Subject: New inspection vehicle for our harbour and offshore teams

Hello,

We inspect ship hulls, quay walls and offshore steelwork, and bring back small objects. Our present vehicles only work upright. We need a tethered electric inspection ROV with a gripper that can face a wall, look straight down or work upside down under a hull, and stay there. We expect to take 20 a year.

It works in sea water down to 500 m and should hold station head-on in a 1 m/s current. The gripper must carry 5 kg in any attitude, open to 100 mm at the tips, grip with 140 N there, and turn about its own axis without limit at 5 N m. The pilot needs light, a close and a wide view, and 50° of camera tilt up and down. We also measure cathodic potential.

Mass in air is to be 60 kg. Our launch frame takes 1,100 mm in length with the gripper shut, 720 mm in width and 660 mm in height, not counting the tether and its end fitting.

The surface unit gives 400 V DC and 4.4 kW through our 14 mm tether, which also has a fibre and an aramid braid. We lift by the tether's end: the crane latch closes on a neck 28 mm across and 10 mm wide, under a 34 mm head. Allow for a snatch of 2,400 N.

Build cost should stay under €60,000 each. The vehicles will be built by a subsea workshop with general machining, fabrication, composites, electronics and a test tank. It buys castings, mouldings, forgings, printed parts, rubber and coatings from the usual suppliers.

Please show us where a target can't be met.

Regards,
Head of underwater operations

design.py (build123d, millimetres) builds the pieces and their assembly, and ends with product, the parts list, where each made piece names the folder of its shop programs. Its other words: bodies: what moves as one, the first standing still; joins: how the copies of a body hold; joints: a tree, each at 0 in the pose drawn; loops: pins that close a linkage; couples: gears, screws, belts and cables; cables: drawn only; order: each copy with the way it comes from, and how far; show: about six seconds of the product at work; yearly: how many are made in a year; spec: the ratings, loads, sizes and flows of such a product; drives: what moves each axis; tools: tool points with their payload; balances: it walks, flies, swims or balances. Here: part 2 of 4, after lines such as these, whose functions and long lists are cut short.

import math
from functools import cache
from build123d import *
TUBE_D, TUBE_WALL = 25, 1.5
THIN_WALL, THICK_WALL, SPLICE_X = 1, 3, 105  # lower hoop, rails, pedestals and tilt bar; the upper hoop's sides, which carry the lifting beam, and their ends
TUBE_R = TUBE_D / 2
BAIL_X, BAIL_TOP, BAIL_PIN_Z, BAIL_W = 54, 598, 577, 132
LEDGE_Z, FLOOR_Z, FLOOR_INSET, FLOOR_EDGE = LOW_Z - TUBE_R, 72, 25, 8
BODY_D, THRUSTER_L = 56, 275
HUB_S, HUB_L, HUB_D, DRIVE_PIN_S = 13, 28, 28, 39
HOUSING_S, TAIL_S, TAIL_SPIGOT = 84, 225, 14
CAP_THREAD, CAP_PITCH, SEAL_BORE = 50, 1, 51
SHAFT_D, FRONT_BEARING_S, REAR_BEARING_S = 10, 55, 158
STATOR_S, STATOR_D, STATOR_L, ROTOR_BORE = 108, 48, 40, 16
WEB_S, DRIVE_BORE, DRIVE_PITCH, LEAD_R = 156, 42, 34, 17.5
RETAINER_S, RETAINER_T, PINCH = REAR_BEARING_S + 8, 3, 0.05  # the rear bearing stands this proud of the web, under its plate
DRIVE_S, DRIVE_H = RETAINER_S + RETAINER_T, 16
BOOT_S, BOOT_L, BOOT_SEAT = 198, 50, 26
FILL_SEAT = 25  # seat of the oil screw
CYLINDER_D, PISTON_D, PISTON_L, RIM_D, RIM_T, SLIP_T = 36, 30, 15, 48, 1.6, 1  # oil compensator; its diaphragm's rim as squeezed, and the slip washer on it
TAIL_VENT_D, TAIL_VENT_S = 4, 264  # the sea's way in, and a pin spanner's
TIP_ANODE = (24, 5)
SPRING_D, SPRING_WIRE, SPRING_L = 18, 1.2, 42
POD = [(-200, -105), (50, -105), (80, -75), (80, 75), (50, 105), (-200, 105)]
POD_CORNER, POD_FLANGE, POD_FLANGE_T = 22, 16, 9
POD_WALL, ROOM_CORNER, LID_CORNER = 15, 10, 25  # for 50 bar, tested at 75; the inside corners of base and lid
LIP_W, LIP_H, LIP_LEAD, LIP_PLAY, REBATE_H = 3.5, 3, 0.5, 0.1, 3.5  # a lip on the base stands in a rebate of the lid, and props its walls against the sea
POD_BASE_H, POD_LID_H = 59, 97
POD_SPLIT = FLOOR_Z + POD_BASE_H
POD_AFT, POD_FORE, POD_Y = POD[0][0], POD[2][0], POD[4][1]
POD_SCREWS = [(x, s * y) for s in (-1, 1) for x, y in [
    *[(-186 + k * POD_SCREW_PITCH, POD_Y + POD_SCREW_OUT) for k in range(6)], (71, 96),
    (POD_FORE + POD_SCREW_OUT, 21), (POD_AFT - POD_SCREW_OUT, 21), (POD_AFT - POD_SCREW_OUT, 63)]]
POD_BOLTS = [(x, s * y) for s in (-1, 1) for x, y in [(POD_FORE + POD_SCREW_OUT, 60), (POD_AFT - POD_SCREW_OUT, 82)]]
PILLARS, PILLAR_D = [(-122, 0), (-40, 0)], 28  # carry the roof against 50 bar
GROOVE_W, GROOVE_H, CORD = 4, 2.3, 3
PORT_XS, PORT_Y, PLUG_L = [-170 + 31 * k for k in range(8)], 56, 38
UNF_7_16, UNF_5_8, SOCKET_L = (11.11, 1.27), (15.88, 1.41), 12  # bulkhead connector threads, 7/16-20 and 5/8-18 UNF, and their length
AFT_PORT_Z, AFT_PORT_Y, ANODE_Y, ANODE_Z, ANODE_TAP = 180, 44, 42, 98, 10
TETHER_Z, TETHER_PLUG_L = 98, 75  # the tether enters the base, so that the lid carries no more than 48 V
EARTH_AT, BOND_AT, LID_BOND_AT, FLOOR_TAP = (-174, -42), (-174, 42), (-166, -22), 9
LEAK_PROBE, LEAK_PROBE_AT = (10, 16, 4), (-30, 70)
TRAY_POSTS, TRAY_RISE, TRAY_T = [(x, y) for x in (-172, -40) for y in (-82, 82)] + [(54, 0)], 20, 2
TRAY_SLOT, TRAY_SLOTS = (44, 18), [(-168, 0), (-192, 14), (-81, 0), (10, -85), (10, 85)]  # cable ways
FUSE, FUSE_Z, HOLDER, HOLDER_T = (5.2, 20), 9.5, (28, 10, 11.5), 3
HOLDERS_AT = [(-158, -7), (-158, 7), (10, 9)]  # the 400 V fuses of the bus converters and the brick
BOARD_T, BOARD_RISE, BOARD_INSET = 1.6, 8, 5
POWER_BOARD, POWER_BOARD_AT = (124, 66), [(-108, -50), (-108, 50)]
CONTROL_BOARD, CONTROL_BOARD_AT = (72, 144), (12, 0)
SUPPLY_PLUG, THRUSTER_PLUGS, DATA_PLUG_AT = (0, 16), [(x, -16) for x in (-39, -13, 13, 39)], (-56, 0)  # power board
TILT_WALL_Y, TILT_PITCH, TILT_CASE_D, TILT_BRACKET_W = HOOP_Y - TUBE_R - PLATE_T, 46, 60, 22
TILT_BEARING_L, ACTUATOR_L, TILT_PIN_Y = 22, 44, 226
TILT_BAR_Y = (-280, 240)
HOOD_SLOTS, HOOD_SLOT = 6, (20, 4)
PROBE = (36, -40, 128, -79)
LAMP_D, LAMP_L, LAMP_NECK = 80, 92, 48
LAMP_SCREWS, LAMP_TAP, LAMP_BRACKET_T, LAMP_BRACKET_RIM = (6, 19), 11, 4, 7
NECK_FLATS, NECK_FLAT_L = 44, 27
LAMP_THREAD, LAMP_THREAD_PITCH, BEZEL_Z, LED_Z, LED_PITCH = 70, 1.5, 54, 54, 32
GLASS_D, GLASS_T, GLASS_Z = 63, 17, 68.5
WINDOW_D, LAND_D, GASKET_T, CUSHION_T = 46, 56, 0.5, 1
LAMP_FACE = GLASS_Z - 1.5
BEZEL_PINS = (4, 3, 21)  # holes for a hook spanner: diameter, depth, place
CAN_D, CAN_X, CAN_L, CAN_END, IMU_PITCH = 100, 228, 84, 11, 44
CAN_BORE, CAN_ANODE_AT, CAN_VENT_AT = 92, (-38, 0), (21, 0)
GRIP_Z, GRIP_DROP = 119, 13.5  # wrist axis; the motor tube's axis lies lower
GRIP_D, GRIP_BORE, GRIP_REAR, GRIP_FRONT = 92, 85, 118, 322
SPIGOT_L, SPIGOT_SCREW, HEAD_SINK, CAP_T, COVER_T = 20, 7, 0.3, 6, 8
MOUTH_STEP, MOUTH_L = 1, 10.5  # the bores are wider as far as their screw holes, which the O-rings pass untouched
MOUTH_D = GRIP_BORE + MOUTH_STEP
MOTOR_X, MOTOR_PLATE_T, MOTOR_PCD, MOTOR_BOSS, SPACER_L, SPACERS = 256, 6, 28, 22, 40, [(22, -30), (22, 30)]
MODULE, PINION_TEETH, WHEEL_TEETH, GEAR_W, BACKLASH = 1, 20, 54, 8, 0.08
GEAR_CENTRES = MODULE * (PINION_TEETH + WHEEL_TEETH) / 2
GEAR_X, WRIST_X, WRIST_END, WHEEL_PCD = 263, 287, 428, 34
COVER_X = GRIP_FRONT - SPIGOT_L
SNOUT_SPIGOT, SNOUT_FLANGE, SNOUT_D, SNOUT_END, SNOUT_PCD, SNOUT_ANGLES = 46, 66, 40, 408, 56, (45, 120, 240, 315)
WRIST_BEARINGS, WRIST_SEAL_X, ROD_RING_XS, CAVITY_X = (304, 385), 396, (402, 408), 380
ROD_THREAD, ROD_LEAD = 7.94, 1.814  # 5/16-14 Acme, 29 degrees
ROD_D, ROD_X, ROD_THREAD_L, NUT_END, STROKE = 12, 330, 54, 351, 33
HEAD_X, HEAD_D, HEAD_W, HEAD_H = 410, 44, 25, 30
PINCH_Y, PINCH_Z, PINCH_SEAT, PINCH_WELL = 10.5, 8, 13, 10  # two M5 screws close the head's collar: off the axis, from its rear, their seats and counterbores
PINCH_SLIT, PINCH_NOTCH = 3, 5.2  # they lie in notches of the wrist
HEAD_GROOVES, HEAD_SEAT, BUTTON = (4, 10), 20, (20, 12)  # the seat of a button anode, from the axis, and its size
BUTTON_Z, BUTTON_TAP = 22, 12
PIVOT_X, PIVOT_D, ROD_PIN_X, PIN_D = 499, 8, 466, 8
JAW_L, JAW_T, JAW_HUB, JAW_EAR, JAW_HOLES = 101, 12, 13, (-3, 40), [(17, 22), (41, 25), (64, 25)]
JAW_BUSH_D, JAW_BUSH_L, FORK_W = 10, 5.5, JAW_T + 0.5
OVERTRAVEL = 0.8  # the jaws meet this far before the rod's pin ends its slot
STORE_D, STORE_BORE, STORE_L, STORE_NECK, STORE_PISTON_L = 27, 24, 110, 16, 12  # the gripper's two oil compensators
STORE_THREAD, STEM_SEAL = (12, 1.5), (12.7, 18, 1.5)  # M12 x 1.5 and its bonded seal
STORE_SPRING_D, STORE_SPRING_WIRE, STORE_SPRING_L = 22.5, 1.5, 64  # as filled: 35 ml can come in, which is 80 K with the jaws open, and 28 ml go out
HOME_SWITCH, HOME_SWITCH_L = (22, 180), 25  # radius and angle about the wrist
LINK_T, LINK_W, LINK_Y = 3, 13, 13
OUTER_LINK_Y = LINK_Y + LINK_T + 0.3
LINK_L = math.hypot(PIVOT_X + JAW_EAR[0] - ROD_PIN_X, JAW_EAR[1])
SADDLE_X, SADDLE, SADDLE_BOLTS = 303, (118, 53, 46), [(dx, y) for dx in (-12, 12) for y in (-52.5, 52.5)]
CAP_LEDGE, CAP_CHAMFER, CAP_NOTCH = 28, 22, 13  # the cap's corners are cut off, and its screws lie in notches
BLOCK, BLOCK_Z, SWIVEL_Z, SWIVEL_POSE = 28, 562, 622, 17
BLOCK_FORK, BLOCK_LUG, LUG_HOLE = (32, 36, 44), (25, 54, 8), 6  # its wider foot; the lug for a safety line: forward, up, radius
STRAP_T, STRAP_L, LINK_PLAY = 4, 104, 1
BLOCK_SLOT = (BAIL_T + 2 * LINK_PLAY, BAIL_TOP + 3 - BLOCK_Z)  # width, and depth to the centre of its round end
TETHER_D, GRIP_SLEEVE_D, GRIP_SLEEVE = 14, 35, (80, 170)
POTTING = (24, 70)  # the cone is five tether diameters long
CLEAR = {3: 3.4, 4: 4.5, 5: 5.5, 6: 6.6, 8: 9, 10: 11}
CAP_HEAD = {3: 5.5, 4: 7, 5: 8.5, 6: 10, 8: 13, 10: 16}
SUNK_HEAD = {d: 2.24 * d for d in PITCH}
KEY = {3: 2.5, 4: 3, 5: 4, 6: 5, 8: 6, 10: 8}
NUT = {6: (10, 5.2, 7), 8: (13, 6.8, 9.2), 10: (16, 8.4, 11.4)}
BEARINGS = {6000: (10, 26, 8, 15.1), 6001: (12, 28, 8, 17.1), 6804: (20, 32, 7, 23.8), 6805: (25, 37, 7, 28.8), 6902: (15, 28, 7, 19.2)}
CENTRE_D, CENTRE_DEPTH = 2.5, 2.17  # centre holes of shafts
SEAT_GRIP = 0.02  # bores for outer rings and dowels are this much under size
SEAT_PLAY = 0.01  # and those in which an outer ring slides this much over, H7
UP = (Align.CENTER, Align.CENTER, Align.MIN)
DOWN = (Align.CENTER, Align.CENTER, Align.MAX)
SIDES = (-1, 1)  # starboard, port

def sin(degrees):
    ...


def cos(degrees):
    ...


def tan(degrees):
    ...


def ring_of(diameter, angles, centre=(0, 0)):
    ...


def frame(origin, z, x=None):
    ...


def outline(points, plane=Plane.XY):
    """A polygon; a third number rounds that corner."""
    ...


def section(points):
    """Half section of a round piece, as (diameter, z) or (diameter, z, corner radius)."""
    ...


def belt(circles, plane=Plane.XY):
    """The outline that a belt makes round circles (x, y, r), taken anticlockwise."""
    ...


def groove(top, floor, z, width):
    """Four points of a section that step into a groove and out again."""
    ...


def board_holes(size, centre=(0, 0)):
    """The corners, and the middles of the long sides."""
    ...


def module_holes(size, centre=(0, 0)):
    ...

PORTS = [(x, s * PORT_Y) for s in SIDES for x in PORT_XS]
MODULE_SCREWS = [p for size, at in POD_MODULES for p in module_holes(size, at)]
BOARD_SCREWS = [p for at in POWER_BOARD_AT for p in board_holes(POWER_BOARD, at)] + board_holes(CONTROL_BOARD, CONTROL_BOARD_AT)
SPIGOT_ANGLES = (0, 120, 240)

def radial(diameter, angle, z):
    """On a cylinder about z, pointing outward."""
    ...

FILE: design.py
def make_thruster_housing():
    """The rear bearing takes the thrust both ways, between a shoulder in the web and its plate."""
    length, stator, web, bearing, back = (s - HOUSING_S for s in (TAIL_S, STATOR_S + STATOR_L, WEB_S, REAR_BEARING_S, RETAINER_S - PINCH))
    step, bore = length - TAIL_SPIGOT - SLIP_T - RIM_T, BEARINGS[6000][1] + SEAT_PLAY  # the diaphragm's rim lies on the step
    with BuildPart() as housing:
        revolve(section([
            (SEAL_BORE + 1, 0), (BODY_D - 1, 0), (BODY_D, 0.5), (BODY_D, length - 0.8), (BODY_D - 1.6, length), (CAP_THREAD + 1, length), (CAP_THREAD, length - 0.5),
            (CAP_THREAD, step + 3), (CAP_THREAD + 0.4, step + 3), (CAP_THREAD + 0.4, step), (DRIVE_BORE, step), (DRIVE_BORE, back), (bore + 1, back), (bore, back - 0.5),
            (bore, bearing), (22, bearing), (22, web), (STATOR_D - 2.4, web), (STATOR_D - 2.4, stator), (STATOR_D + 0.05, stator), (STATOR_D + 0.05, 20),
            (CAP_THREAD + 0.4, 20), (CAP_THREAD + 0.4, 17), (CAP_THREAD, 17), (CAP_THREAD, 8), (SEAL_BORE, 7.5), (SEAL_BORE, 1.5)]))
        with Locations((0, 0, back)):
            with GridLocations(0, DRIVE_PITCH, 1, 2):
                Cylinder(1.5, back - web, align=DOWN, mode=Mode.SUBTRACT)  # M3
            with Locations((LEAD_R, 0)):
                Cylinder(2.5, back - web, align=DOWN, mode=Mode.SUBTRACT)  # motor leads
        with Locations(radial(2 * BOOT_SEAT, 0, BOOT_S - HOUSING_S)):
            Cylinder(9, 5, align=UP, mode=Mode.SUBTRACT)
            Cylinder(5, 8, align=DOWN, mode=Mode.SUBTRACT)  # M10 x 1
        with Locations(radial(2 * FILL_SEAT, 180, BOOT_S - HOUSING_S)):
            Cylinder(4, 5, align=UP, mode=Mode.SUBTRACT)
            Cylinder(2, 6, align=DOWN, mode=Mode.SUBTRACT)  # M4, to fill with oil
    return housing.part


def make_bearing_plate():
    with BuildPart() as plate:
        with BuildSketch():
            Circle(DRIVE_BORE / 2 - 0.4)
            Circle(10.5, mode=Mode.SUBTRACT)
            with GridLocations(0, DRIVE_PITCH, 1, 2):
                Circle(CLEAR[3] / 2, mode=Mode.SUBTRACT)
            with Locations((LEAD_R + 1, 0)):
                Circle(4, mode=Mode.SUBTRACT)
        extrude(amount=RETAINER_T)
    return plate.part


def make_thruster_tail():
    """Holds the oil compensator, whose diaphragm the sea reaches through the neck, and on its tip the thruster's anode."""
    length = THRUSTER_L - TAIL_S + TAIL_SPIGOT
    with BuildPart() as tail:
        revolve(section([
            (CYLINDER_D + 1, 0), (CAP_THREAD - 2, 0), (CAP_THREAD, 1), (CAP_THREAD, TAIL_SPIGOT - 2), (CAP_THREAD - 1.6, TAIL_SPIGOT - 2), (CAP_THREAD - 1.6, TAIL_SPIGOT),
            (BODY_D - 1.6, TAIL_SPIGOT), (BODY_D, TAIL_SPIGOT + 0.8), (BODY_D, 36, 20), (27, 47, 3), (25, length - 0.5), (TIP_ANODE[0], length), (6, length),
            (6, TAIL_SPIGOT + SPRING_L), (SPRING_D + 2, TAIL_SPIGOT + SPRING_L), (SPRING_D + 2, 42), (CYLINDER_D, 37), (CYLINDER_D, 0.5)]))
        with Locations(frame((0, 0, TAIL_VENT_S - TAIL_S + TAIL_SPIGOT), (1, 0, 0))):
            Cylinder(TAIL_VENT_D / 2, BODY_D, mode=Mode.SUBTRACT)
    return tail.part


SHAFT_S = 1


def make_thruster_shaft():
    """The front bearing's seat is larger than the seal's track, which the bearing passes untouched."""
    hub, front, rotor, rear = (s - SHAFT_S for s in (HUB_S + 1, FRONT_BEARING_S, STATOR_S - 2, REAR_BEARING_S))
    d, seat_d, collar, waist, end = ROTOR_BORE - 0.03, BEARINGS[6001][0], 19, 14.5, rear + 10.5
    with BuildPart() as shaft:
        revolve(section([
            (0, CENTRE_DEPTH), (CENTRE_D, 0), (6, 0), (8, 1), (8, hub - 2), (6.2, hub - 2), (6.2, hub), (8, hub), (SHAFT_D, hub + 2), (SHAFT_D, front - 1), (seat_d - 1, front - 1),
            (seat_d, front - 0.5), (seat_d, front + 8), (waist, front + 8), (waist, front + 8.5), (collar, front + 8.5), *groove(collar, waist, front + 10.5, rotor - front - 12.5), (collar, rotor),
            (d, rotor), (d, rear - 7), (13, rear - 5), (13, rear), (SHAFT_D, rear),
            *groove(SHAFT_D, 9.6, rear + 8, 1.1), (SHAFT_D, end - 0.4), (SHAFT_D - 0.8, end), (CENTRE_D, end), (0, end - CENTRE_DEPTH)]))
        with Locations(frame((0, 0, DRIVE_PIN_S - SHAFT_S), (1, 0, 0))):
            Cylinder((3 - SEAT_GRIP) / 2, SHAFT_D + 2, mode=Mode.SUBTRACT)
    return shaft.part


def coil(d, wire, length):
    with BuildPart() as spring:
        with BuildSketch():
            Circle(d / 2)
            Circle(d / 2 - wire, mode=Mode.SUBTRACT)
        extrude(amount=length)
    return spring.part


def make_compensator_spring():
    return coil(SPRING_D, SPRING_WIRE, SPRING_L)


DRAW_TAP = 10


def make_compensator_piston():
    """Backs the diaphragm. While the oil is filled in, an M4 screw through the tail's tip holds it at mid stroke."""
    spigot, end = SPRING_D - 2 * SPRING_WIRE - 0.6, PISTON_L + 4
    with BuildPart() as piston:
        revolve(section([(0, 0), (PISTON_D, 0, 2), (PISTON_D, PISTON_L - 0.5), (PISTON_D - 1, PISTON_L), (spigot, PISTON_L), (spigot, end - 1), (spigot - 2, end), (4, end),
                         (4, end - DRAW_TAP), (0, end - DRAW_TAP)]))
    return piston.part


def make_diaphragm():
    """At mid stroke, with its fold between piston and tail."""
    fold, wall = 9, 0.5
    with BuildPart() as diaphragm:
        revolve(section([
            (0, -wall), (PISTON_D + 2 * wall, -wall, 2.5), (PISTON_D + 2 * wall, fold - wall, 0.9), (CYLINDER_D - 2 * wall, fold - wall, 0.9), (CYLINDER_D - 2 * wall, -RIM_T), (RIM_D, -RIM_T),
            (RIM_D, 0.4), (CYLINDER_D, 0.4), (CYLINDER_D, fold, 1.4), (PISTON_D, fold, 1.4), (PISTON_D, 0, 2), (0, 0)]))
    return diaphragm.part


def make_stator():
    """Laminations with their end windings and Hall board."""
    d, h = STATOR_D, STATOR_L
    with BuildPart() as stator:
        revolve(section([(32, 0), (35, 0), (35, -4), (d - 4, -4), (d - 4, 0), (d, 0), (d, h), (d - 4, h), (d - 4, h + 5), (35, h + 5), (35, h), (32, h)]))
    return stator.part


def make_rotor():
    with BuildPart() as rotor:
        revolve(section([(ROTOR_BORE, 0), (30.8, 0), (30.8, STATOR_L + 4), (ROTOR_BORE, STATOR_L + 4)]))
    return rotor.part


def make_thruster_drive():
    with BuildPart() as drive:
        Cylinder(DRIVE_BORE / 2 - 1, 4, align=UP)
        Box(22, 22, DRIVE_H - 4, align=UP)
        with GridLocations(12, 0, 2, 1):
            Box(7, 12, DRIVE_H, align=UP)  # keyed plugs of cable and motor
        with GridLocations(0, DRIVE_PITCH, 1, 2):
            Cylinder(CLEAR[3] / 2, 4, align=UP, mode=Mode.SUBTRACT)
        with Locations((LEAD_R + 1, 0)):
            Cylinder(4, 4, align=UP, mode=Mode.SUBTRACT)
    return drive.part


def make_cable_boot():
    with BuildPart() as boot:
        revolve(section([(0, -5), (10, -5), (10, 0), (17.6, 0), (17.6, 16), (11, BOOT_L), (0, BOOT_L)]))
    return boot.part


# ---------------------------------------------------------------- Pod

def pod_plan(grow=0, z=0):
    with BuildSketch(Plane.XY.offset(z)) as plan:
        add(outline([(x, y, POD_CORNER) for x, y in POD]))
        if grow:
            offset(amount=grow)
    return plan.sketch


def room_plan(gap=0, corner=ROOM_CORNER):
    with BuildSketch() as plan:
        add(outline(POD))
        offset(amount=-POD_WALL - gap)
        fillet(plan.vertices(), corner - gap)
    return plan.sketch


def pod_room(z, corner=ROOM_CORNER):
    with BuildSketch(Plane.XY.offset(z)) as plan:
        add(room_plan(corner=corner))
        with Locations(*PILLARS):
            Circle(PILLAR_D / 2, mode=Mode.SUBTRACT)
    return plan.sketch


def on_stern_wall(y, z):
    return frame((POD_AFT, y, z), (-1, 0, 0), (0, 0, 1))


def make_pod_base():
    with BuildPart() as base:
        extrude(pod_plan(), POD_BASE_H)
        fillet(base.edges().group_by(Axis.Z)[0], 5)
        extrude(pod_plan(POD_FLANGE, POD_BASE_H), -POD_FLANGE_T)
        extrude(pod_room(POD_WALL), POD_BASE_H, mode=Mode.SUBTRACT)
        with BuildSketch(Plane.XY.offset(POD_BASE_H)):
            add(pod_plan(LIP_W - POD_WALL))
            add(room_plan(), mode=Mode.SUBTRACT)
        extrude(amount=LIP_H)
        chamfer(base.faces().sort_by(Axis.Z)[-1].outer_wire().edges(), LIP_LEAD)
        with BuildSketch(Plane.XY.offset(POD_BASE_H)):
            add(pod_plan((GROOVE_W - POD_WALL) / 2))
            add(pod_plan((-GROOVE_W - POD_WALL) / 2), mode=Mode.SUBTRACT)
        extrude(amount=-GROOVE_H, mode=Mode.SUBTRACT)
        for points, d, top, depth in ((POD_SCREWS, 5, POD_BASE_H, POD_FLANGE_T), (POD_BOLTS, CLEAR[6], POD_BASE_H, POD_FLANGE_T), (PILLARS, 4 - SEAT_GRIP, POD_BASE_H, 7),
                                      (MODULE_SCREWS + HOLDERS_AT, 3, POD_WALL, FLOOR_TAP), ([*TRAY_POSTS, EARTH_AT, BOND_AT], 4, POD_WALL, FLOOR_TAP)):
            with Locations(*[(x, y, top) for x, y in points]):
                Cylinder(d / 2, depth, align=DOWN, mode=Mode.SUBTRACT)
        with Locations(*[on_stern_wall(s * ANODE_Y, ANODE_Z - FLOOR_Z) for s in SIDES]):
            Cylinder(2.5, ANODE_TAP, align=DOWN, mode=Mode.SUBTRACT)  # M5
        with Locations(on_stern_wall(0, TETHER_Z - FLOOR_Z)):
            Cylinder(UNF_5_8[0] / 2, POD_WALL, align=DOWN, mode=Mode.SUBTRACT)
    return base.part


def make_pod_lid():
    with BuildPart() as lid:
        extrude(pod_plan(), POD_LID_H)
        fillet(lid.edges().group_by(Axis.Z)[-1], 5)
        extrude(pod_plan(POD_FLANGE), POD_FLANGE_T)
        extrude(pod_room(0, LID_CORNER), POD_LID_H - POD_WALL, mode=Mode.SUBTRACT)
        with BuildSketch():
            add(pod_plan(LIP_W + LIP_PLAY - POD_WALL))
            with Locations(*PILLARS):
                Circle(PILLAR_D / 2, mode=Mode.SUBTRACT)
        extrude(amount=REBATE_H, mode=Mode.SUBTRACT)
        for points, d, depth in ((POD_SCREWS, CLEAR[5], POD_FLANGE_T), (POD_BOLTS, CLEAR[6], POD_FLANGE_T), (PILLARS, 4.1, 7), (PORTS, UNF_7_16[0], POD_LID_H)):
            with Locations(*points):
                Cylinder(d / 2, depth, align=UP, mode=Mode.SUBTRACT)
        with Locations(*[on_stern_wall(s * AFT_PORT_Y, AFT_PORT_Z - POD_SPLIT) for s in SIDES]):
            Cylinder(UNF_7_16[0] / 2, POD_WALL, align=DOWN, mode=Mode.SUBTRACT)  # depth sensor, vacuum port
        with Locations((*LID_BOND_AT, POD_LID_H - POD_WALL)):
            Cylinder(2, FLOOR_TAP, align=UP, mode=Mode.SUBTRACT)  # M4
    return lid.part


def make_pod_seal():
    path = pod_plan(-POD_WALL / 2).wire()
    with BuildPart() as seal:
        with BuildSketch(Plane(path @ 0, z_dir=path % 0)):
            Circle(CORD / 2)
        sweep(path=path)
    return seal.part


def make_tray():
    with BuildPart() as tray:
        with BuildSketch():
            add(room_plan(2))
            with Locations(*TRAY_SLOTS):
                RectangleRounded(*TRAY_SLOT, 4, mode=Mode.SUBTRACT)
            for points, d in ((PILLARS, PILLAR_D + 2), (TRAY_POSTS, CLEAR[4]), (BOARD_SCREWS, 4.2)):
                with Locations(*points):
                    Circle(d / 2, mode=Mode.SUBTRACT)
        extrude(amount=TRAY_T)
    return tray.part


def bare_board(size, pegs=()):
    with BuildPart() as board:
        with BuildSketch():
            Rectangle(*size)
            with Locations(*board_holes(size)):
                Circle(1.6, mode=Mode.SUBTRACT)
            for peg in pegs:
                with Locations(peg):
                    Circle(0.9, mode=Mode.SUBTRACT)
        extrude(amount=BOARD_T)
    return board.part


def make_power_board():
    return bare_board(POWER_BOARD, [(x + 5.33, y - 5.62) for x, y in THRUSTER_PLUGS])  # the pegs that key the Mega-Fit headers


def make_control_board():
    return bare_board(CONTROL_BOARD)


def make_module(size):
    """A potted converter or multiplexer with a screw lug at two corners."""
    with BuildPart() as module:
        Box(*size, align=UP)
        with Locations(*[(x, y, 5) for x, y in module_holes(size)]):
            Box(2 * BOARD_INSET, 2 * BOARD_INSET, size[2], align=UP, mode=Mode.SUBTRACT)
            Hole(CLEAR[3] / 2)
    return module.part


def make_bulkhead(thread=UNF_7_16[0], flats=17, nose=(14, 12)):
    """A threaded body with a hexagon: a wet-mate socket, or with another nose a sensor or a blanking plug."""
    with BuildPart() as body:
        with BuildSketch():
            RegularPolygon(flats / 2, 6, major_radius=False)
        extrude(amount=6)
        Cylinder(thread / 2, SOCKET_L, align=DOWN)
        Cylinder(nose[0] / 2, 6 + nose[1], align=UP)
    return body.part


def make_angle_plug():
    """Its cable leaves along x."""
    with BuildPart() as plug:
        revolve(section([(13.6, 0), (21, 0), (21, 22, 4), (0, 22), (0, 12), (13.6, 12)]))
        with Locations(frame((8, 0, 15), (1, 0, 0))):
            Cone(6, 5, 18, align=UP)
    return plug.part


def make_straight_plug():
    with BuildPart() as plug:
        revolve(section([(13.6, 0), (22, 0, 1), (22, 30, 2), (12, 32), (10, PLUG_L), (0, PLUG_L), (0, 12), (13.6, 12)]))
    return plug.part


def make_tether_penetrator():
    return make_bulkhead(UNF_5_8[0], 27, (24, 18))


def make_tether_plug():
    """Moulded on the tether once that is potted in its grip."""
    with BuildPart() as plug:
        revolve(section([(23.6, 0), (32, 0, 1), (32, 36, 2), (24, 38), (17, TETHER_PLUG_L), (0, TETHER_PLUG_L), (0, 18), (23.6, 18)]))
    return plug.part


def make_gripper_penetrator():
    """Its moulded cable leaves along x, and is unplugged on the pod's roof."""
    with BuildPart() as penetrator:
        add(make_bulkhead(nose=(16, 16)))
        with Locations(frame((5, 0, 15), (1, 0, 0))):
            Cone(6, 5, 21, align=UP)
    return penetrator.part


def make_fuse_holder():
    """Two clips for a 5 x 20 fuse, IEC 60127, and a terminal at each end."""
    with BuildPart() as holder:
        Box(*HOLDER, align=UP)
        with Locations((0, 0, HOLDER_T)):
            Box(FUSE[1] + 0.4, *HOLDER[1:], align=UP, mode=Mode.SUBTRACT)
            with GridLocations(FUSE[1] - 5, 0, 2, 1):
                Box(4, FUSE[0] + 1, HOLDER[2] - HOLDER_T - 0.6, align=UP)
            Hole(CLEAR[3] / 2)
        with Locations(frame((0, 0, FUSE_Z), (1, 0, 0))):
            Cylinder(FUSE[0] / 2, FUSE[1], mode=Mode.SUBTRACT)
    return holder.part


def make_fuse():
    d, half = FUSE[0], FUSE[1] / 2
    with BuildPart() as fuse:
        revolve(section([(0, -half), (d, -half), *groove(d, d - 0.5, 5 - half, FUSE[1] - 10), (d, half), (0, half)]))
    return fuse.part


def make_leak_probe():
    with BuildPart() as probe:
        Box(*LEAK_PROBE, align=UP)
    return probe.part


def make_ring_terminal():
    """Its lead leaves along x."""
    with BuildPart() as lug:
        with BuildSketch():
            add(belt([(0, 0, 4), (7, 0, 2)]))
            Circle(2.15, mode=Mode.SUBTRACT)
        extrude(amount=1.6)
        with Locations(frame((7, 0, 2.1), (1, 0, 0))):
            Cylinder(2.1, 7, align=UP)
    return lug.part


def make_anode():
    with BuildPart() as anode:
        revolve(section([(CLEAR[5], 0), (36, 0), (32, 10, 3), (CLEAR[5], 10)]))
    return anode.part


def make_button_anode(d, h):
    with BuildPart() as anode:
        revolve(section([(0, 0), (d, 0), (d, h, 1.5), (0, h)]))
        with Locations((0, 0, h)):
            CounterSinkHole(CLEAR[6] / 2, SUNK_HEAD[6] / 2, counter_sink_angle=90)
    return anode.part


# ---------------------------------------------------------------- Cameras, lamps, compass

def make_tilt_bar():
    """Along z, which lies across the vehicle."""
    with BuildPart() as bar:
        with BuildSketch(Plane.XY.offset(TILT_BAR_Y[0])):
            Circle(TUBE_R)
            Circle(TUBE_R - THIN_WALL, mode=Mode.SUBTRACT)
        extrude(amount=TILT_BAR_Y[1] - TILT_BAR_Y[0])
        with Locations(frame((0, 0, TILT_PIN_Y), (1, 0, 0))):
            Cylinder(2.5, TUBE_D + 2, mode=Mode.SUBTRACT)
    return bar.part


def make_tilt_bearing():
    d, h, bore = TILT_CASE_D, TILT_BEARING_L, TUBE_D + 0.3
    with BuildPart() as bearing:
        revolve(section([(12, 0), (d - 2, 0), (d, 1), (d, h - 2), (d - 4, h), (bore + 2, h), (bore, h - 1), (bore, 4), (12, 4)]))
        with GridLocations(TILT_PITCH, 0, 2, 1):
            Cylinder(3, h, align=UP, mode=Mode.SUBTRACT)  # M6
    return bearing.part


def make_tilt_actuator():
    """Its foot lies on z = 0; the motor points along x."""
    with BuildPart() as case:
        Cylinder(TILT_CASE_D / 2, ACTUATOR_L, align=UP)
        chamfer(case.edges(), 1.5)
        with Locations(frame((10, 0, ACTUATOR_L / 2 + 2), (1, 0, 0))):
            Cylinder(17, 84, align=UP)
            Cylinder(7, 96, align=UP)
        with GridLocations(TILT_PITCH, 0, 2, 1):
            Cylinder(3, 12, align=UP, mode=Mode.SUBTRACT)
        with Locations((0, 0, ACTUATOR_L)):
            Cylinder(TUBE_R - THIN_WALL + 0.05, 12, align=DOWN, mode=Mode.SUBTRACT)
    return case.part

def make_tilt_output():
    with BuildPart() as output:
        with Locations((0, 0, ACTUATOR_L - 11.9)):
            Cylinder(TUBE_R - THIN_WALL - 0.05, 40, align=UP)
        with Locations(frame((0, 0, TILT_WALL_Y - TILT_PIN_Y), (1, 0, 0))):
            Cylinder(2.5, TUBE_D, mode=Mode.SUBTRACT)
    return output.part


def make_camera(size, slots=0):
    d, rear, front, _ = size
    with BuildPart() as camera:
        revolve(section([(0, rear - 12), (14, rear - 12), (14, rear), (d, rear, 5), *groove(d, d - 2, front - 24, 2), (d, front, 3), (d - 12, front), (d - 12, front - 7), (0, front - 7)]))
        for k in range(slots):
            with BuildSketch(Plane(radial(d, 360 * k / slots, front - 12))):
                SlotOverall(*HOOD_SLOT, rotation=90)
            extrude(amount=-3, mode=Mode.SUBTRACT)
    return camera.part


def make_camera_port(size):
    with BuildPart() as port:
        with Locations((0, 0, size[2] - 7)):
            Cylinder(size[0] / 2 - 6.05, 4, align=UP)
    return port.part


def make_probe():
    d, rear, front, _ = PROBE
    with BuildPart() as probe:
        revolve(section([(0, rear - 12), (14, rear - 12), (14, rear), (d - 8, rear), (d, rear + 6), *groove(d, d - 2, 70, 2), (d, front - 26), (d - 10, front - 24), (6, front), (0, front)]))
    return probe.part


def make_lamp_body():
    """The glass lies on a gasket, on a land inside its O-ring."""
    d, land = LAMP_D - 4, GLASS_Z - GASKET_T
    with BuildPart() as body:
        revolve(section([
            (UNF_7_16[0], 0), (LAMP_NECK - 2, 0), (LAMP_NECK, 1), (LAMP_NECK, 26, 4), (d, 42, 8), *groove(d, d - 4, 48, 2), (d, BEZEL_Z - 0.8), (d - 1.6, BEZEL_Z),
            (LAMP_THREAD - 2.4, BEZEL_Z), (LAMP_THREAD - 2.4, BEZEL_Z + 3), (LAMP_THREAD, BEZEL_Z + 3), (LAMP_THREAD, LAMP_FACE - 1.2), (LAMP_THREAD - 2.4, LAMP_FACE),
            (LAND_D, LAMP_FACE), (LAND_D, land), (WINDOW_D, land), (43, LED_Z), (9.9, LED_Z), (9.9, 15), (UNF_7_16[0], 15)]))
        with GridLocations(NECK_FLATS + 10, 0, 2, 1):
            Box(10, LAMP_NECK, NECK_FLAT_L, align=UP, mode=Mode.SUBTRACT)
        with Locations(*[radial(NECK_FLATS, 0, z) for z in LAMP_SCREWS]):
            Cylinder(2.5, LAMP_TAP, align=DOWN, mode=Mode.SUBTRACT)  # M5
        with Locations((0, 0, LED_Z)):
            with GridLocations(0, LED_PITCH, 1, 2):
                Cylinder(1.5, 8, align=DOWN, mode=Mode.SUBTRACT)  # M3
    return body.part


BEZEL_THREAD_L, BEZEL_ANGLES = 14, (45, 135, 225, 315)


def make_lamp_bezel():
    """Stops on the body's shoulder, and holds the glass by a rubber cushion."""
    length, lip, skirt = LAMP_L - BEZEL_Z, GLASS_Z + GLASS_T + 0.8 * CUSHION_T - BEZEL_Z, LAMP_D - 4
    with BuildPart() as bezel:
        revolve(section([
            (LAMP_THREAD + 1.6, 0), (skirt - 1.6, 0), (skirt, 0.8), (skirt, 10), (LAMP_D - 2, 10), (LAMP_D, 11), (LAMP_D, length, 3), (68, length), (54, lip + 1.5), (54, lip), (GLASS_D + 0.4, lip),
            (GLASS_D + 0.4, BEZEL_THREAD_L + 3), (LAMP_THREAD + 0.4, BEZEL_THREAD_L + 3), (LAMP_THREAD + 0.4, BEZEL_THREAD_L), (LAMP_THREAD, BEZEL_THREAD_L), (LAMP_THREAD, 0.8)]))
        with Locations(*[radial(LAMP_D, a, BEZEL_PINS[2]) for a in BEZEL_ANGLES]):
            Hole(BEZEL_PINS[0] / 2, BEZEL_PINS[1])
    return bezel.part


def make_lamp_glass():
    with BuildPart() as glass:
        Cylinder(GLASS_D / 2, GLASS_T, align=UP)
    return glass.part


def make_led_module():
    with BuildPart() as module:
        Cylinder(21, 2, align=UP)
        with Locations((0, 0, 2)):
            with PolarLocations(10, 8):
                Cylinder(2.6, 2.5, align=UP)
            with Locations(*ring_of(LED_PITCH + 2, (0, 30, 60, 120, 150, 180, 210, 240, 300, 330))):
                Cylinder(2.6, 2.5, align=UP)
            Hole(4)
            with GridLocations(0, LED_PITCH, 1, 2):
                Hole(CLEAR[3] / 2)
    return module.part


def mouth_of(bore):
    return [(bore, MOUTH_L + 2), (bore + MOUTH_STEP, MOUTH_L), (bore + MOUTH_STEP, 1), (bore + MOUTH_STEP + 1, 0)]


def make_compass_can():
    with BuildPart() as can:
        revolve(section([*mouth_of(CAN_BORE), (CAN_D - 2, 0), (CAN_D, 1), (CAN_D, CAN_L, 4), (0, CAN_L), (0, CAN_L - CAN_END), (CAN_BORE, CAN_L - CAN_END)]))
        with Locations(*[radial(CAN_D, a + 180, SPIGOT_SCREW) for a in SPIGOT_ANGLES]):
            CounterSinkHole(CLEAR[4] / 2, SUNK_HEAD[4] / 2 + HEAD_SINK, 10, counter_sink_angle=90)
        with Locations((0, 0, CAN_L - CAN_END)):
            with GridLocations(0, IMU_PITCH, 1, 2):
                Cylinder(1.5, 7, align=UP, mode=Mode.SUBTRACT)  # M3
    return can.part


def make_inertial_unit():
    with BuildPart() as unit:
        Box(34, IMU_PITCH + 10, 5, align=UP)
        Box(34, 34, 22, align=UP)
        with GridLocations(0, IMU_PITCH, 1, 2):
            Cylinder(CLEAR[3] / 2, 5, align=UP, mode=Mode.SUBTRACT)
    return unit.part


# ---------------------------------------------------------------- Gripper: z forward, x down

SPIGOT_D, PILOT_D, SPIGOT_RING, SPIGOT_TAP = GRIP_BORE - 0.06, MOUTH_D - 0.06, 14, 11
VENT_PORT, STORE_PORTS = (-21, 0), [(5, s * 27) for s in SIDES]
COVER_PORTS, COVER_TAP = ring_of(69, (50, -50)), 17  # to top up the oil; for an anode
HOME_AT = ring_of(2 * HOME_SWITCH[0], HOME_SWITCH[1:])[0]


def spigot_cap(outside, bore):
    """Has an O-ring and three radial screws, and is tapped 7/16-20 UNF for a connector."""
    spigot, pilot, recess = bore - 0.06, bore + MOUTH_STEP - 0.06, bore - 27
    with BuildPart() as cap:
        revolve(section([
            (UNF_7_16[0], -CAP_T), (outside - 3, -CAP_T), (outside, 1.5 - CAP_T), (outside, 0), (pilot, 0), (pilot, MOUTH_L - 1), (spigot, MOUTH_L), *groove(spigot, bore - 3.2, SPIGOT_RING, 2.65),
            (spigot, SPIGOT_L - 1), (spigot - 2, SPIGOT_L), (bore - 10, SPIGOT_L), (bore - 10, SPIGOT_RING), (recess, SPIGOT_RING), (recess, SOCKET_L - CAP_T), (UNF_7_16[0], SOCKET_L - CAP_T)]))
        with Locations(*[radial(bore + MOUTH_STEP, a, SPIGOT_SCREW) for a in SPIGOT_ANGLES]):
            Cylinder(2, SPIGOT_TAP, align=DOWN, mode=Mode.SUBTRACT)  # M4
    return cap.part


def make_end_cap():
    """Shuts the gripper's motor tube."""
    with BuildPart() as cap:
        add(spigot_cap(GRIP_D, GRIP_BORE))
        with Locations(VENT_PORT):
            Hole(4)  # M8
        with Locations(*[(x, y, SOCKET_L - CAP_T) for x, y in STORE_PORTS]):
            Cylinder(STORE_THREAD[0] / 2, SOCKET_L, align=DOWN, mode=Mode.SUBTRACT)
            Cylinder(STEM_SEAL[1] / 2 + 0.5, SPIGOT_L, align=UP, mode=Mode.SUBTRACT)
    return cap.part


def make_can_lid():
    """Shuts the compass can, and carries its anode."""
    with BuildPart() as lid:
        add(spigot_cap(CAN_D, CAN_BORE))
        with Locations(CAN_VENT_AT):
            Hole(4)  # M8
        with Locations((*CAN_ANODE_AT, -CAP_T)):
            Cylinder(3, BUTTON_TAP, align=UP, mode=Mode.SUBTRACT)  # M6
    return lid.part


STORE_FLOOR, STORE_STEM = STORE_NECK + 3, 13


def make_compensator_tube():
    """The sea enters by its stem."""
    end, d, neck = STORE_NECK + STORE_L, STORE_THREAD[0], STEM_SEAL[1]
    with BuildPart() as tube:
        revolve(section([
            (4.2, -STORE_STEM), (d - 2, -STORE_STEM), (d, 1 - STORE_STEM), (d, -3), (d - 2.2, -3), (d - 2.2, 0), (neck, 0), (neck, STORE_NECK), (STORE_D - 2, STORE_NECK), (STORE_D, STORE_NECK + 1),
            (STORE_D, end), (STORE_BORE + 1.6, end), (STORE_BORE, end - 2), (STORE_BORE, STORE_FLOOR), (4.2, STORE_FLOOR)]))
    return tube.part


def make_gripper_spring():
    return coil(STORE_SPRING_D, STORE_SPRING_WIRE, STORE_SPRING_L)


STORE_RING = 6


def make_gripper_piston():
    """While the oil is filled in, an M4 screw through the stem holds it where it is drawn."""
    d, h = STORE_BORE - 0.2, STORE_PISTON_L
    with BuildPart() as piston:
        revolve(section([(4, 0), (d - 1, 0), (d, 0.5), *groove(d, STORE_BORE - 3.3, STORE_RING, 2.65), (d, h - 0.5), (d - 1, h), (0, h), (0, DRAW_TAP - 2), (4, DRAW_TAP - 2)]))
    return piston.part


def make_motor_tube():
    length = GRIP_FRONT - GRIP_REAR
    with BuildPart() as tube:
        revolve(section([*mouth_of(GRIP_BORE), (GRIP_D - 1, 0), (GRIP_D, 0.5), (GRIP_D, length - 0.5), (GRIP_D - 1, length), *[(d, length - z) for d, z in mouth_of(GRIP_BORE)[::-1]]]))
        with Locations(*[radial(GRIP_D, a, z) for a in SPIGOT_ANGLES for z in (SPIGOT_SCREW, length - SPIGOT_SCREW)]):
            CounterSinkHole(CLEAR[4] / 2, SUNK_HEAD[4] / 2 + HEAD_SINK, 6, counter_sink_angle=90)
    return tube.part


def make_gear_cover():
    face = SPIGOT_L + COVER_T
    with BuildPart() as cover:
        revolve(section([
            (0, 0), (SPIGOT_D - 2, 0), (SPIGOT_D, 1), *groove(SPIGOT_D, GRIP_BORE - 3.2, SPIGOT_L - SPIGOT_RING - 2.65, 2.65), (SPIGOT_D, SPIGOT_L - MOUTH_L), (PILOT_D, SPIGOT_L - MOUTH_L + 1),
            (PILOT_D, SPIGOT_L), (GRIP_D, SPIGOT_L), (GRIP_D, face - 1.5), (GRIP_D - 3, face), (0, face)]))
        with Locations((-GRIP_DROP, 0, face)):
            CounterSinkHole(SNOUT_SPIGOT / 2, SNOUT_SPIGOT / 2 + 0.8, counter_sink_angle=90)
            with Locations(*ring_of(SNOUT_PCD, SNOUT_ANGLES)):
                Cylinder(2, 11, align=DOWN, mode=Mode.SUBTRACT)  # M4
        with Locations(*[(x - GRIP_DROP, y) for x, y in SPACERS]):
            Cylinder(2.5, 12, align=UP, mode=Mode.SUBTRACT)  # M5
        for at, d, depth in zip(COVER_PORTS, (8, 6), (face, COVER_TAP)):
            with Locations((*at, face)):
                Cylinder(d / 2, depth, align=DOWN, mode=Mode.SUBTRACT)  # M8, M6
        with Locations(*[radial(MOUTH_D, a, SPIGOT_L - SPIGOT_SCREW) for a in SPIGOT_ANGLES]):
            Cylinder(2, SPIGOT_TAP, align=DOWN, mode=Mode.SUBTRACT)  # M4
    return cover.part


SNOUT_RING, SNOUT_FLANGE_T = 16, 12


def make_gripper_snout():
    """Carries both bearings of the wrist and its seal."""
    d, flange, end = SNOUT_SPIGOT - 0.04, SPIGOT_L + COVER_T, SNOUT_END - COVER_X
    rear, front, clip = WRIST_BEARINGS[0] + 7 - COVER_X, WRIST_BEARINGS[1] - COVER_X, WRIST_SEAL_X + 7 - COVER_X
    with BuildPart() as snout:
        revolve(section([
            (38, 0), (d - 2, 0), (d, 1), *groove(d, SNOUT_SPIGOT - 3.2, SNOUT_RING, 2.65), (d, flange), (SNOUT_FLANGE, flange), (SNOUT_FLANGE, flange + SNOUT_FLANGE_T - 1),
            (SNOUT_FLANGE - 2, flange + SNOUT_FLANGE_T), (47, flange + SNOUT_FLANGE_T), (47, 47), (SNOUT_D, 50), (SNOUT_D, end - 1), (SNOUT_D - 2, end),
            (33, end), (32 - SEAT_GRIP, end - 1), *groove(32 - SEAT_GRIP, 33.7, clip, 1.3)[::-1], (32 - SEAT_GRIP, front), (27, front), (27, front - 2), (25, front - 3),
            (25, rear + 3), (32, rear + 2), (32, rear), (37 + SEAT_PLAY, rear), (37 + SEAT_PLAY, 0.5)]))
        with Locations(*[(x, y, flange) for x, y in ring_of(SNOUT_PCD, SNOUT_ANGLES)]):
            Cylinder(CLEAR[4] / 2, SNOUT_FLANGE_T, align=UP, mode=Mode.SUBTRACT)
    return snout.part


MOTOR_AXES = [(0, 0), (GEAR_CENTRES, 0)]  # grip, roll
MOTOR_SCREWS = [p for at in MOTOR_AXES for p in ring_of(MOTOR_PCD, (45, 135, 225, 315), at)]


def make_motor_plate():
    """Drawn about the wrist's axis."""
    with BuildPart() as plate:
        with Locations((GRIP_DROP, 0)):
            Cylinder(GRIP_BORE / 2 - 0.15, MOTOR_PLATE_T, align=UP)
        with Locations(*MOTOR_AXES):
            Cylinder(MOTOR_BOSS / 2 + 0.05, 3, align=UP, mode=Mode.SUBTRACT)  # the gearboxes' centring bosses
            Cylinder(6, MOTOR_PLATE_T, align=UP, mode=Mode.SUBTRACT)
        with Locations(*[(x, y, MOTOR_PLATE_T) for x, y in MOTOR_SCREWS]):
            CounterSinkHole(CLEAR[3] / 2, SUNK_HEAD[3] / 2, counter_sink_angle=90)
        with Locations(*[(x, y, MOTOR_PLATE_T) for x, y in SPACERS]):
            Hole(CLEAR[5] / 2)
        with Locations((*HOME_AT, MOTOR_PLATE_T)):
            Hole(2.5)  # M5 x 0.5
    return plate.part


def make_home_switch():
    """Its face lies on z = 0."""
    with BuildPart() as switch:
        Cylinder(2.5, HOME_SWITCH_L, align=DOWN)
    return switch.part


def teeth(count):
    """Outline of an involute spur gear, 20 degrees, with a tooth on x."""
    pitch = MODULE * count / 2
    base, root, tip = pitch * cos(20), pitch - 1.25 * MODULE, pitch + MODULE

    def half_width(r):
        pressure = math.acos(min(base / r, 1))
        return math.degrees((math.pi * MODULE / 2 - BACKLASH) / (2 * pitch) + tan(20) - math.radians(20) - math.tan(pressure) + pressure)

    def point(r, angle):
        return r * cos(angle), r * sin(angle)

    with BuildSketch() as gear:
        with BuildLine():
            for k in range(count):
                mid = 360 / count * k
                for s in SIDES:
                    ThreePointArc(*[point(r, mid + s * half_width(r)) for r in (root, pitch - 0.2 * MODULE, tip)])
                Line(point(tip, mid - half_width(tip)), point(tip, mid + half_width(tip)))
                Line(point(root, mid + half_width(root)), point(root, mid + 360 / count - half_width(root)))
        make_face()
    return gear.sketch


PINION_SET_Z, PINION_L, NUT_SET_Z = 11, 16, 10.5


def make_roll_pinion():
    with BuildPart() as pinion:
        extrude(teeth(PINION_TEETH), GEAR_W)
        Cylinder(8, PINION_L, align=UP)
        Cylinder(4, PINION_L, align=UP, mode=Mode.SUBTRACT)
        with Locations(radial(16, 0, PINION_SET_Z)):
            Cylinder(2, 7, align=DOWN, mode=Mode.SUBTRACT)  # M4
    return pinion.part


WHEEL_ANGLES = (0, 120, 240)


def make_roll_wheel():
    """Its pilot also holds the nut's bearing in the wrist."""
    length = WRIST_X - GEAR_X
    with BuildPart() as wheel:
        extrude(teeth(WHEEL_TEETH), GEAR_W)
        Cylinder(20, length, align=UP)
        Cylinder(13.98, length + 1, align=UP)
        Cylinder(11.5, length + 1, align=UP, mode=Mode.SUBTRACT)
        with Locations(*[frame((x, y, 0), (0, 0, -1)) for x, y in ring_of(WHEEL_PCD, WHEEL_ANGLES)]):
            CounterSinkHole(CLEAR[3] / 2, SUNK_HEAD[3] / 2, counter_sink_angle=90)
        with Locations(radial(40, 180, NUT_SET_Z)):
            Cylinder(CLEAR[4] / 2, 10, align=DOWN, mode=Mode.SUBTRACT)  # way in for the nut's set screw
        with Locations(HOME_AT):
            Cylinder(2.05, 2, align=UP, mode=Mode.SUBTRACT)  # for the home switch's magnet
    return wheel.part


def make_wrist_shaft():
    """The rear bearing is pressed on; the front one slides over the seal's track, and is held by a circlip."""
    rear, front, end = (x - WRIST_X for x in (*WRIST_BEARINGS, WRIST_END))
    d, bore, cavity = 20 - SEAT_GRIP, ROD_D, CAVITY_X - WRIST_X
    nut_seat = BEARINGS[6902][1] - SEAT_GRIP / 2  # M7
    rings = [p for x in ROD_RING_XS for p in groove(bore, bore + 2.4, x - WRIST_X - 1, 2)]
    with BuildPart() as wrist:
        revolve(section([
            (29, 0), (40, 0), (40, 13), (28, 13), (28, rear), (25, rear), (25, rear + 7.5), (23.5, rear + 9), (23.5, front), (d, front), *groove(d, 19, front + 7, 1.3),
            (d, end - 2), (18.5, end), (bore + 1, end), (bore, end - 0.5), *rings[::-1], (bore, cavity), (18.5, cavity), (18.5, 10), (22, 10), (22, 8), (nut_seat, 8), (nut_seat, 0.5)]))
        with Locations(*ring_of(WHEEL_PCD, WHEEL_ANGLES)):
            Cylinder(1.5, 9, align=UP, mode=Mode.SUBTRACT)  # M3
        with Locations(*[frame((0, s * PINCH_Y, HEAD_X + PINCH_Z - WRIST_X), (1, 0, 0)) for s in SIDES]):
            Cylinder(PINCH_NOTCH / 2, 20, mode=Mode.SUBTRACT)  # the head's screws lie in these notches, outside the rod's seals
    return wrist.part


def make_grip_nut():
    """Turns on the grip motor's shaft and drives the rod."""
    bearing, thread, end = WRIST_X + 1 - GEAR_X, ROD_X - GEAR_X, NUT_END - GEAR_X
    with BuildPart() as nut:
        revolve(section([
            (9, 0), (14, 0), (15, 0.5), *groove(15, 14.3, bearing - 1.1, 1.1), (15, bearing + 7), (17.5, bearing + 7), (17.5, end - 0.5), (16.5, end),
            (ROD_THREAD, end), (ROD_THREAD, thread), (8, thread), (8, 0.5)]))
        with Locations(radial(15, 0, NUT_SET_Z)):
            Cylinder(2, 7, align=DOWN, mode=Mode.SUBTRACT)  # M4
    return nut.part


ROD_TIP, ROD_NECK = 7, 5.7


def make_grip_rod():
    """It goes in from the front: its thread passes the O-rings untouched."""
    d, pin = ROD_D - 0.05, ROD_PIN_X - ROD_X
    end, shoulder = pin + ROD_TIP, ROD_THREAD_L + 4
    with BuildPart() as rod:
        revolve(section([
            (0, CENTRE_DEPTH), (CENTRE_D, 0), (ROD_NECK, 0), (ROD_THREAD, 1.2), (ROD_THREAD, ROD_THREAD_L), (ROD_NECK, ROD_THREAD_L), (ROD_NECK, shoulder), (d - 3, shoulder),
            (d, shoulder + 3), (d, end - 1), (d - 2, end), (CENTRE_D, end), (0, end - CENTRE_DEPTH)]))
        with Locations(frame((0, 0, pin), (0, 1, 0))):
            Cylinder(PIN_D / 2, ROD_D + 2, mode=Mode.SUBTRACT)
    return rod.part


HEAD_COLLAR, HEAD_FORK, HEAD_L = 16, 64, PIVOT_X - HEAD_X + HEAD_H / 2
HEAD_SECTION = [(21, 0), (HEAD_D - 2, 0), (HEAD_D, 1), *[p for z in HEAD_GROOVES for p in groove(HEAD_D, HEAD_D - 1.2, z, 1.5)], (HEAD_D, HEAD_L), (0, HEAD_L), (0, HEAD_FORK + 2),
                (ROD_D + 0.2, HEAD_FORK + 2), (ROD_D + 0.2, WRIST_END - HEAD_X), (20.02, WRIST_END - HEAD_X), (20.02, 0.5)]
PINCH_SEATS = [frame((-PINCH_SEAT, s * PINCH_Y, PINCH_Z), (-1, 0, 0), (0, 0, 1)) for s in SIDES]
BUTTON_SEATS = [radial(2 * HEAD_SEAT, a, BUTTON_Z) for a in (0, 180)]


def make_gripper_head():
    """Its collar is slit into the pin's slot. The two screws squeeze it on the wrist with 9 kN, which holds 30 N m, and key it there."""
    pivot, pin, h = PIVOT_X - HEAD_X, ROD_PIN_X - HEAD_X, HEAD_H / 2
    with BuildPart() as head:
        revolve(section(HEAD_SECTION))
        with BuildSketch(Plane.XZ):
            Rectangle(HEAD_D + 2, 30, align=(Align.CENTER, Align.MIN))
            add(outline([(-h, 36, 8), (-HEAD_D / 2 - 1, 29), (HEAD_D / 2 + 1, 29), (h, 36, 8), (h, pivot), (-h, pivot)]))
            with Locations((0, pivot)):
                Circle(h)
                Circle(PIVOT_D / 2, mode=Mode.SUBTRACT)
            with Locations((0, pin + (OVERTRAVEL - STROKE) / 2)):
                SlotCenterToCenter(STROKE + OVERTRAVEL, PIN_D + 0.1, rotation=90, mode=Mode.SUBTRACT)  # guides the rod's pin and ends its stroke
        extrude(amount=HEAD_D, both=True, mode=Mode.INTERSECT)
        with Locations(*[(0, s * (HEAD_W + HEAD_D) / 2, HEAD_COLLAR) for s in SIDES]):
            Box(HEAD_D + 2, HEAD_D, HEAD_L, align=UP, mode=Mode.SUBTRACT)
        with Locations((0, 0, HEAD_FORK)):
            Box(HEAD_D, FORK_W, HEAD_L, align=UP, mode=Mode.SUBTRACT)
        Box(PINCH_SLIT, HEAD_D, pin - STROKE, align=UP, mode=Mode.SUBTRACT)
        with Locations(*PINCH_SEATS):
            Cylinder(PINCH_WELL / 2, HEAD_D, align=UP, mode=Mode.SUBTRACT)
            Cylinder(CLEAR[5] / 2, PINCH_SEAT, align=DOWN, mode=Mode.SUBTRACT)
            Cylinder(2.5, HEAD_D, align=DOWN, mode=Mode.SUBTRACT)  # M5
        with Locations(*BUTTON_SEATS):
            Cylinder(BUTTON[0] / 2 + 0.5, 5, align=UP, mode=Mode.SUBTRACT)
            Cylinder(3, BUTTON_TAP, align=DOWN, mode=Mode.SUBTRACT)  # M6
    return head.part


def make_jaw():
    """Drawn shut, about its pivot. The two jaws are alike and lap at the hub."""
    ex, ey = JAW_EAR
    with BuildPart() as jaw:
        with BuildSketch():
            with BuildLine():
                Polyline((22, 0.3), (0, 0.3), (-8, 10), (ex - 7, ey))
                ThreePointArc((ex - 7, ey), (ex - 2, ey + math.sqrt(45)), (ex + 4.2, ey + 5.6))
                ThreePointArc((ex + 4.2, ey + 5.6), (12, 38), (25, 35))
                ThreePointArc((25, 35), (68, 33), (JAW_L, 3))
                Polyline((JAW_L, 3), (JAW_L, 0.05), (JAW_L - 4, 0.05))
                ThreePointArc((JAW_L - 4, 0.05), (58, 14), (22, 0.3))
            make_face()
            Circle(JAW_HUB)
            for points, d in (([(0, 0)], JAW_BUSH_D - SEAT_GRIP), ([JAW_EAR], PIN_D), (JAW_HOLES, 4)):
                with Locations(*points):
                    Circle(d / 2, mode=Mode.SUBTRACT)
        extrude(amount=JAW_T / 2, both=True)
        with Locations((0, 0, -0.05)):
            Cylinder(JAW_HUB + 0.4, JAW_T, align=UP, mode=Mode.SUBTRACT)
    return jaw.part


def make_jaw_link():
    with BuildPart() as link:
        with BuildSketch():
            with Locations((LINK_L / 2, 0)):
                SlotCenterToCenter(LINK_L, LINK_W)
            with Locations((0, 0), (LINK_L, 0)):
                Circle(PIN_D / 2, mode=Mode.SUBTRACT)
        extrude(amount=LINK_T)
    return link.part


CLIP_Y, CLIP_GROOVE, PIN_TIP = OUTER_LINK_Y + LINK_T + 0.3, 0.8, 2.4


def pin_tip(z):
    """The end of a pin's section, with the groove for a clip at z."""
    d = PIN_D - 0.05
    return [*groove(d, 6, z, CLIP_GROOVE), (d, z + PIN_TIP - 0.4), (d - 0.8, z + PIN_TIP), (0, z + PIN_TIP)]


def make_rod_pin():
    half = [(PIN_D + 0.03, ROD_D / 2), (PIN_D - 0.05, ROD_D / 2 + 0.5), *pin_tip(CLIP_Y)]
    with BuildPart() as pin:
        revolve(section([(d, -z) for d, z in half[::-1]] + half))
    return pin.part


EAR_CLIP_Y = LINK_Y - 0.3 - CLIP_GROOVE


def make_ear_pin():
    """Pressed into the jaw up to its collar, on which the outer link lies; the inner link lies between two clips on the other side."""
    d, journal = PIN_D + 0.04, PIN_D - 0.05
    back = [(journal, JAW_T / 2), *groove(journal, 6, EAR_CLIP_Y, CLIP_GROOVE), *pin_tip(OUTER_LINK_Y)]
    with BuildPart() as pin:
        revolve(section([*[(d, -z) for d, z in back[::-1]], (d, 1 - JAW_T / 2), (d, JAW_T / 2), (11, JAW_T / 2), (11, OUTER_LINK_Y - 0.1), (journal, OUTER_LINK_Y - 0.1), *pin_tip(CLIP_Y)]))
    return pin.part


def make_saddle_half():
    """Drawn about the motor tube's axis; the halves stand 1 mm apart, so that the screws squeeze."""
    w, h, length = SADDLE
    with BuildPart() as saddle:
        with BuildSketch():
            add(outline([(-w / 2, 0.5), (w / 2, 0.5), (w / 2, h + 0.5, 1), (-w / 2, h + 0.5, 1)]))
            Circle(GRIP_D / 2, mode=Mode.SUBTRACT)
        extrude(amount=length / 2, both=True)
        with Locations(*[frame((y, h + 0.5, dx), (0, 1, 0)) for dx, y in SADDLE_BOLTS]):
            Hole(CLEAR[6] / 2)
    return saddle.part


def saddle_notches():
    """Their plan, on the ledges that the screws bear on."""
    with BuildSketch(Plane.ZX.offset(CAP_LEDGE + 0.5)) as plan:
        with Locations(*[(dx, y + math.copysign(CAP_NOTCH / 2, y)) for dx, y in SADDLE_BOLTS]):
            SlotCenterToCenter(CAP_NOTCH, CAP_NOTCH, rotation=90)
    return plan.sketch


def make_saddle_cap():
    w, h, length = SADDLE
    with BuildPart() as cap:
        add(make_saddle_half())
        for s in SIDES:
            extrude(outline([(s * w / 2, h + 0.5 - CAP_CHAMFER), (s * w / 2, h + 0.5), (s * (w / 2 - CAP_CHAMFER), h + 0.5)]), length, both=True, mode=Mode.SUBTRACT)
        extrude(saddle_notches(), h, mode=Mode.SUBTRACT)
    return cap.part


def make_gearmotor(gearbox):
    """36 mm planetary gearmotor with encoder."""
    with BuildPart() as motor:
        revolve(section([(8.2, 2.5), (MOTOR_BOSS, 2.5), (MOTOR_BOSS, 0), (36, 0), (36, -gearbox), (35.8, -gearbox), (35.8, -gearbox - 57), (32, -gearbox - 57), (32, -gearbox - 71), (0, -gearbox - 71), (0, -7), (8.2, -7)]))
        with PolarLocations(MOTOR_PCD / 2, 4, 45):
            Cylinder(1.5, 7, align=DOWN, mode=Mode.SUBTRACT)
        with Locations((0, -7, -gearbox - 71)):
            Box(15, 5, 4.5, align=DOWN)  # six-way keyed plug
    return motor.part


def make_gearmotor_shaft():
    with BuildPart() as shaft:
        revolve(section([(0, -7), (7.98, -7), (7.98, 19.6), (7.2, 20), (0, 20)]))
        with Locations((7, 0, 5)):
            Box(8, 8, 15, align=UP, mode=Mode.SUBTRACT)
    return shaft.part


# ---------------------------------------------------------------- Lift link

def make_lift_block():
    """A cardan block: it swings sideways on the bail, and the straps swing fore and aft on it."""
    length, width, step = BLOCK_FORK
    swivel = SWIVEL_Z - BLOCK_Z
    with BuildPart() as block:
        with BuildSketch(Plane.XZ) as side:
            RectangleRounded(length, step, 2, align=(Align.CENTER, Align.MIN))
            add(belt([(0, step, BLOCK / 2), BLOCK_LUG, (0, swivel, BLOCK / 2)]))
            Polygon((-length / 2, step - 2), (0, step), (-BLOCK / 2, swivel), align=None)
            fillet(side.vertices().sort_by_distance((length / 2, step - 6, 0))[0], 6)
            SlotCenterToCenter(2 * BLOCK_SLOT[1], BLOCK_SLOT[0], rotation=90, mode=Mode.SUBTRACT)
            for at, d in (((0, swivel), CLEAR[10]), (BLOCK_LUG[:2], LUG_HOLE)):
                with Locations(at):
                    Circle(d / 2, mode=Mode.SUBTRACT)
        extrude(amount=width / 2, both=True)
        with Locations(*[(0, s * (BLOCK + width) / 2, step) for s in SIDES]):
            Box(3 * length, width, swivel, align=UP, mode=Mode.SUBTRACT)
        with Locations(frame((0, 0, BAIL_PIN_Z - BLOCK_Z), (1, 0, 0))):
            Cylinder(CLEAR[10] / 2, length, mode=Mode.SUBTRACT)
    return block.part


def make_lift_strap():
    with BuildPart() as strap:
        with BuildSketch():
            with Locations((STRAP_L / 2, 0)):
                SlotCenterToCenter(STRAP_L, BLOCK)
            Circle(CLEAR[10] / 2, mode=Mode.SUBTRACT)
        extrude(amount=STRAP_T)
    return strap.part


STRAP_Y, STRAP_END = BLOCK / 2 + 0.5, STRAP_L + BLOCK / 2 + 4


def make_tether_grip():
    """The tether's aramid braid is potted in its cone, under a bell mouth; the crane's latch catches under its head."""
    low, high = GRIP_SLEEVE
    d, bore = GRIP_SLEEVE_D - 1, TETHER_D + 1
    with BuildPart() as grip:
        revolve(section([(POTTING[0], low), (d - 2, low), (d, low + 1), *groove(d, d - 6, high - 22, 10), (d, high - 5), (d - 7, high), (bore + 8, high), (bore, high - 8, 25), (bore, low + POTTING[1])]))
        with Locations(*[(0, s * (STRAP_Y + 2.5), low) for s in SIDES]):
            Box(d, 5, STRAP_END - low, align=UP, mode=Mode.SUBTRACT)  # the straps are welded on these flats
    return grip.part


# ---------------------------------------------------------------- Standard parts

def make_screw(standard, d, length):
    shank = [(0, -length), (0.8 * d, -length), (d, 0.1 * d - length)]
    head = {"ISO4762": [(d, 0), (CAP_HEAD[d], 0), (CAP_HEAD[d], 0.9 * d), (0.9 * CAP_HEAD[d], d), (0, d)],
            "ISO10642": [(d, (d - SUNK_HEAD[d]) / 2), (SUNK_HEAD[d], 0), (0, 0)],
            "ISO7380": [(d, 0), (1.75 * d + 0.45 * (d == 3), 0), (1.6 * d, 0.25 * d), (0.75 * d, 0.55 * d), (0, 0.55 * d)],
            "ISO4026": [(d, 0), (0, 0)]}[standard]
    key = KEY[d] if standard == "ISO4762" else 0.62 * d if standard != "ISO4026" else d / 2
    with BuildPart() as screw:
        revolve(section(shank + head))
        with BuildSketch(Plane.XY.offset(head[-1][1])):
            RegularPolygon(key / 2, 6, major_radius=False)
        extrude(amount=-0.42 * d, mode=Mode.SUBTRACT)
    return screw.part


def make_shoulder_screw(d, length, thread):
    with BuildPart() as screw:
        revolve(section([(0, -length - 11), (thread, -length - 11), (thread, -length), (d - 0.03, -length), (d - 0.03, 0), (1.6 * d, 0), (1.6 * d, 0.7 * d, 0.6), (0, 0.7 * d)]))
        with BuildSketch(Plane.XY.offset(0.7 * d)):
            RegularPolygon(d / 4, 6, major_radius=False)
        extrude(amount=-0.4 * d, mode=Mode.SUBTRACT)
    return screw.part


def make_lock_nut(d):
    flats, hexagon, height = NUT[d]
    with BuildPart() as nut:
        with BuildSketch():
            RegularPolygon(flats / 2, 6, major_radius=False)
        extrude(amount=hexagon)
        with Locations((0, 0, hexagon)):
            Cone(0.47 * flats, 0.4 * flats, height - hexagon, align=UP)
        Cylinder(d / 2, height, align=UP, mode=Mode.SUBTRACT)
    return nut.part


def make_ring(bore, outside, height):
    """A washer, spacer, insert, standoff or bearing ring."""
    with BuildPart() as ring:
        with BuildSketch():
            Circle(outside / 2)
            Circle(bore / 2, mode=Mode.SUBTRACT)
        extrude(amount=height)
    return ring.part


def make_insert(size):
    return make_ring(size[0], size[1] - 0.1, size[2])


def make_inner_ring(number):
    bore, _, width, ring = BEARINGS[number]
    return make_ring(bore, ring, width)


def make_outer_ring(number):
    _, outside, width, ring = BEARINGS[number]
    return make_ring(ring + 0.6, outside, width)


def make_dowel(d, length):
    with BuildPart() as dowel:
        Cylinder(d / 2, length, align=UP)
        chamfer(dowel.edges().filter_by(GeomType.CIRCLE), 0.3)
    return dowel.part


def make_spring_pin(d, length):
    with BuildPart() as pin:
        add(make_ring(0.6 * d, d, length))
        Box(d, 0.1 * d, length, align=(Align.MIN, Align.CENTER, Align.MIN), mode=Mode.SUBTRACT)
    return pin.part


def make_o_ring(bore, cord):
    with BuildPart() as ring:
        Torus((bore + cord) / 2, cord / 2)
    return ring.part
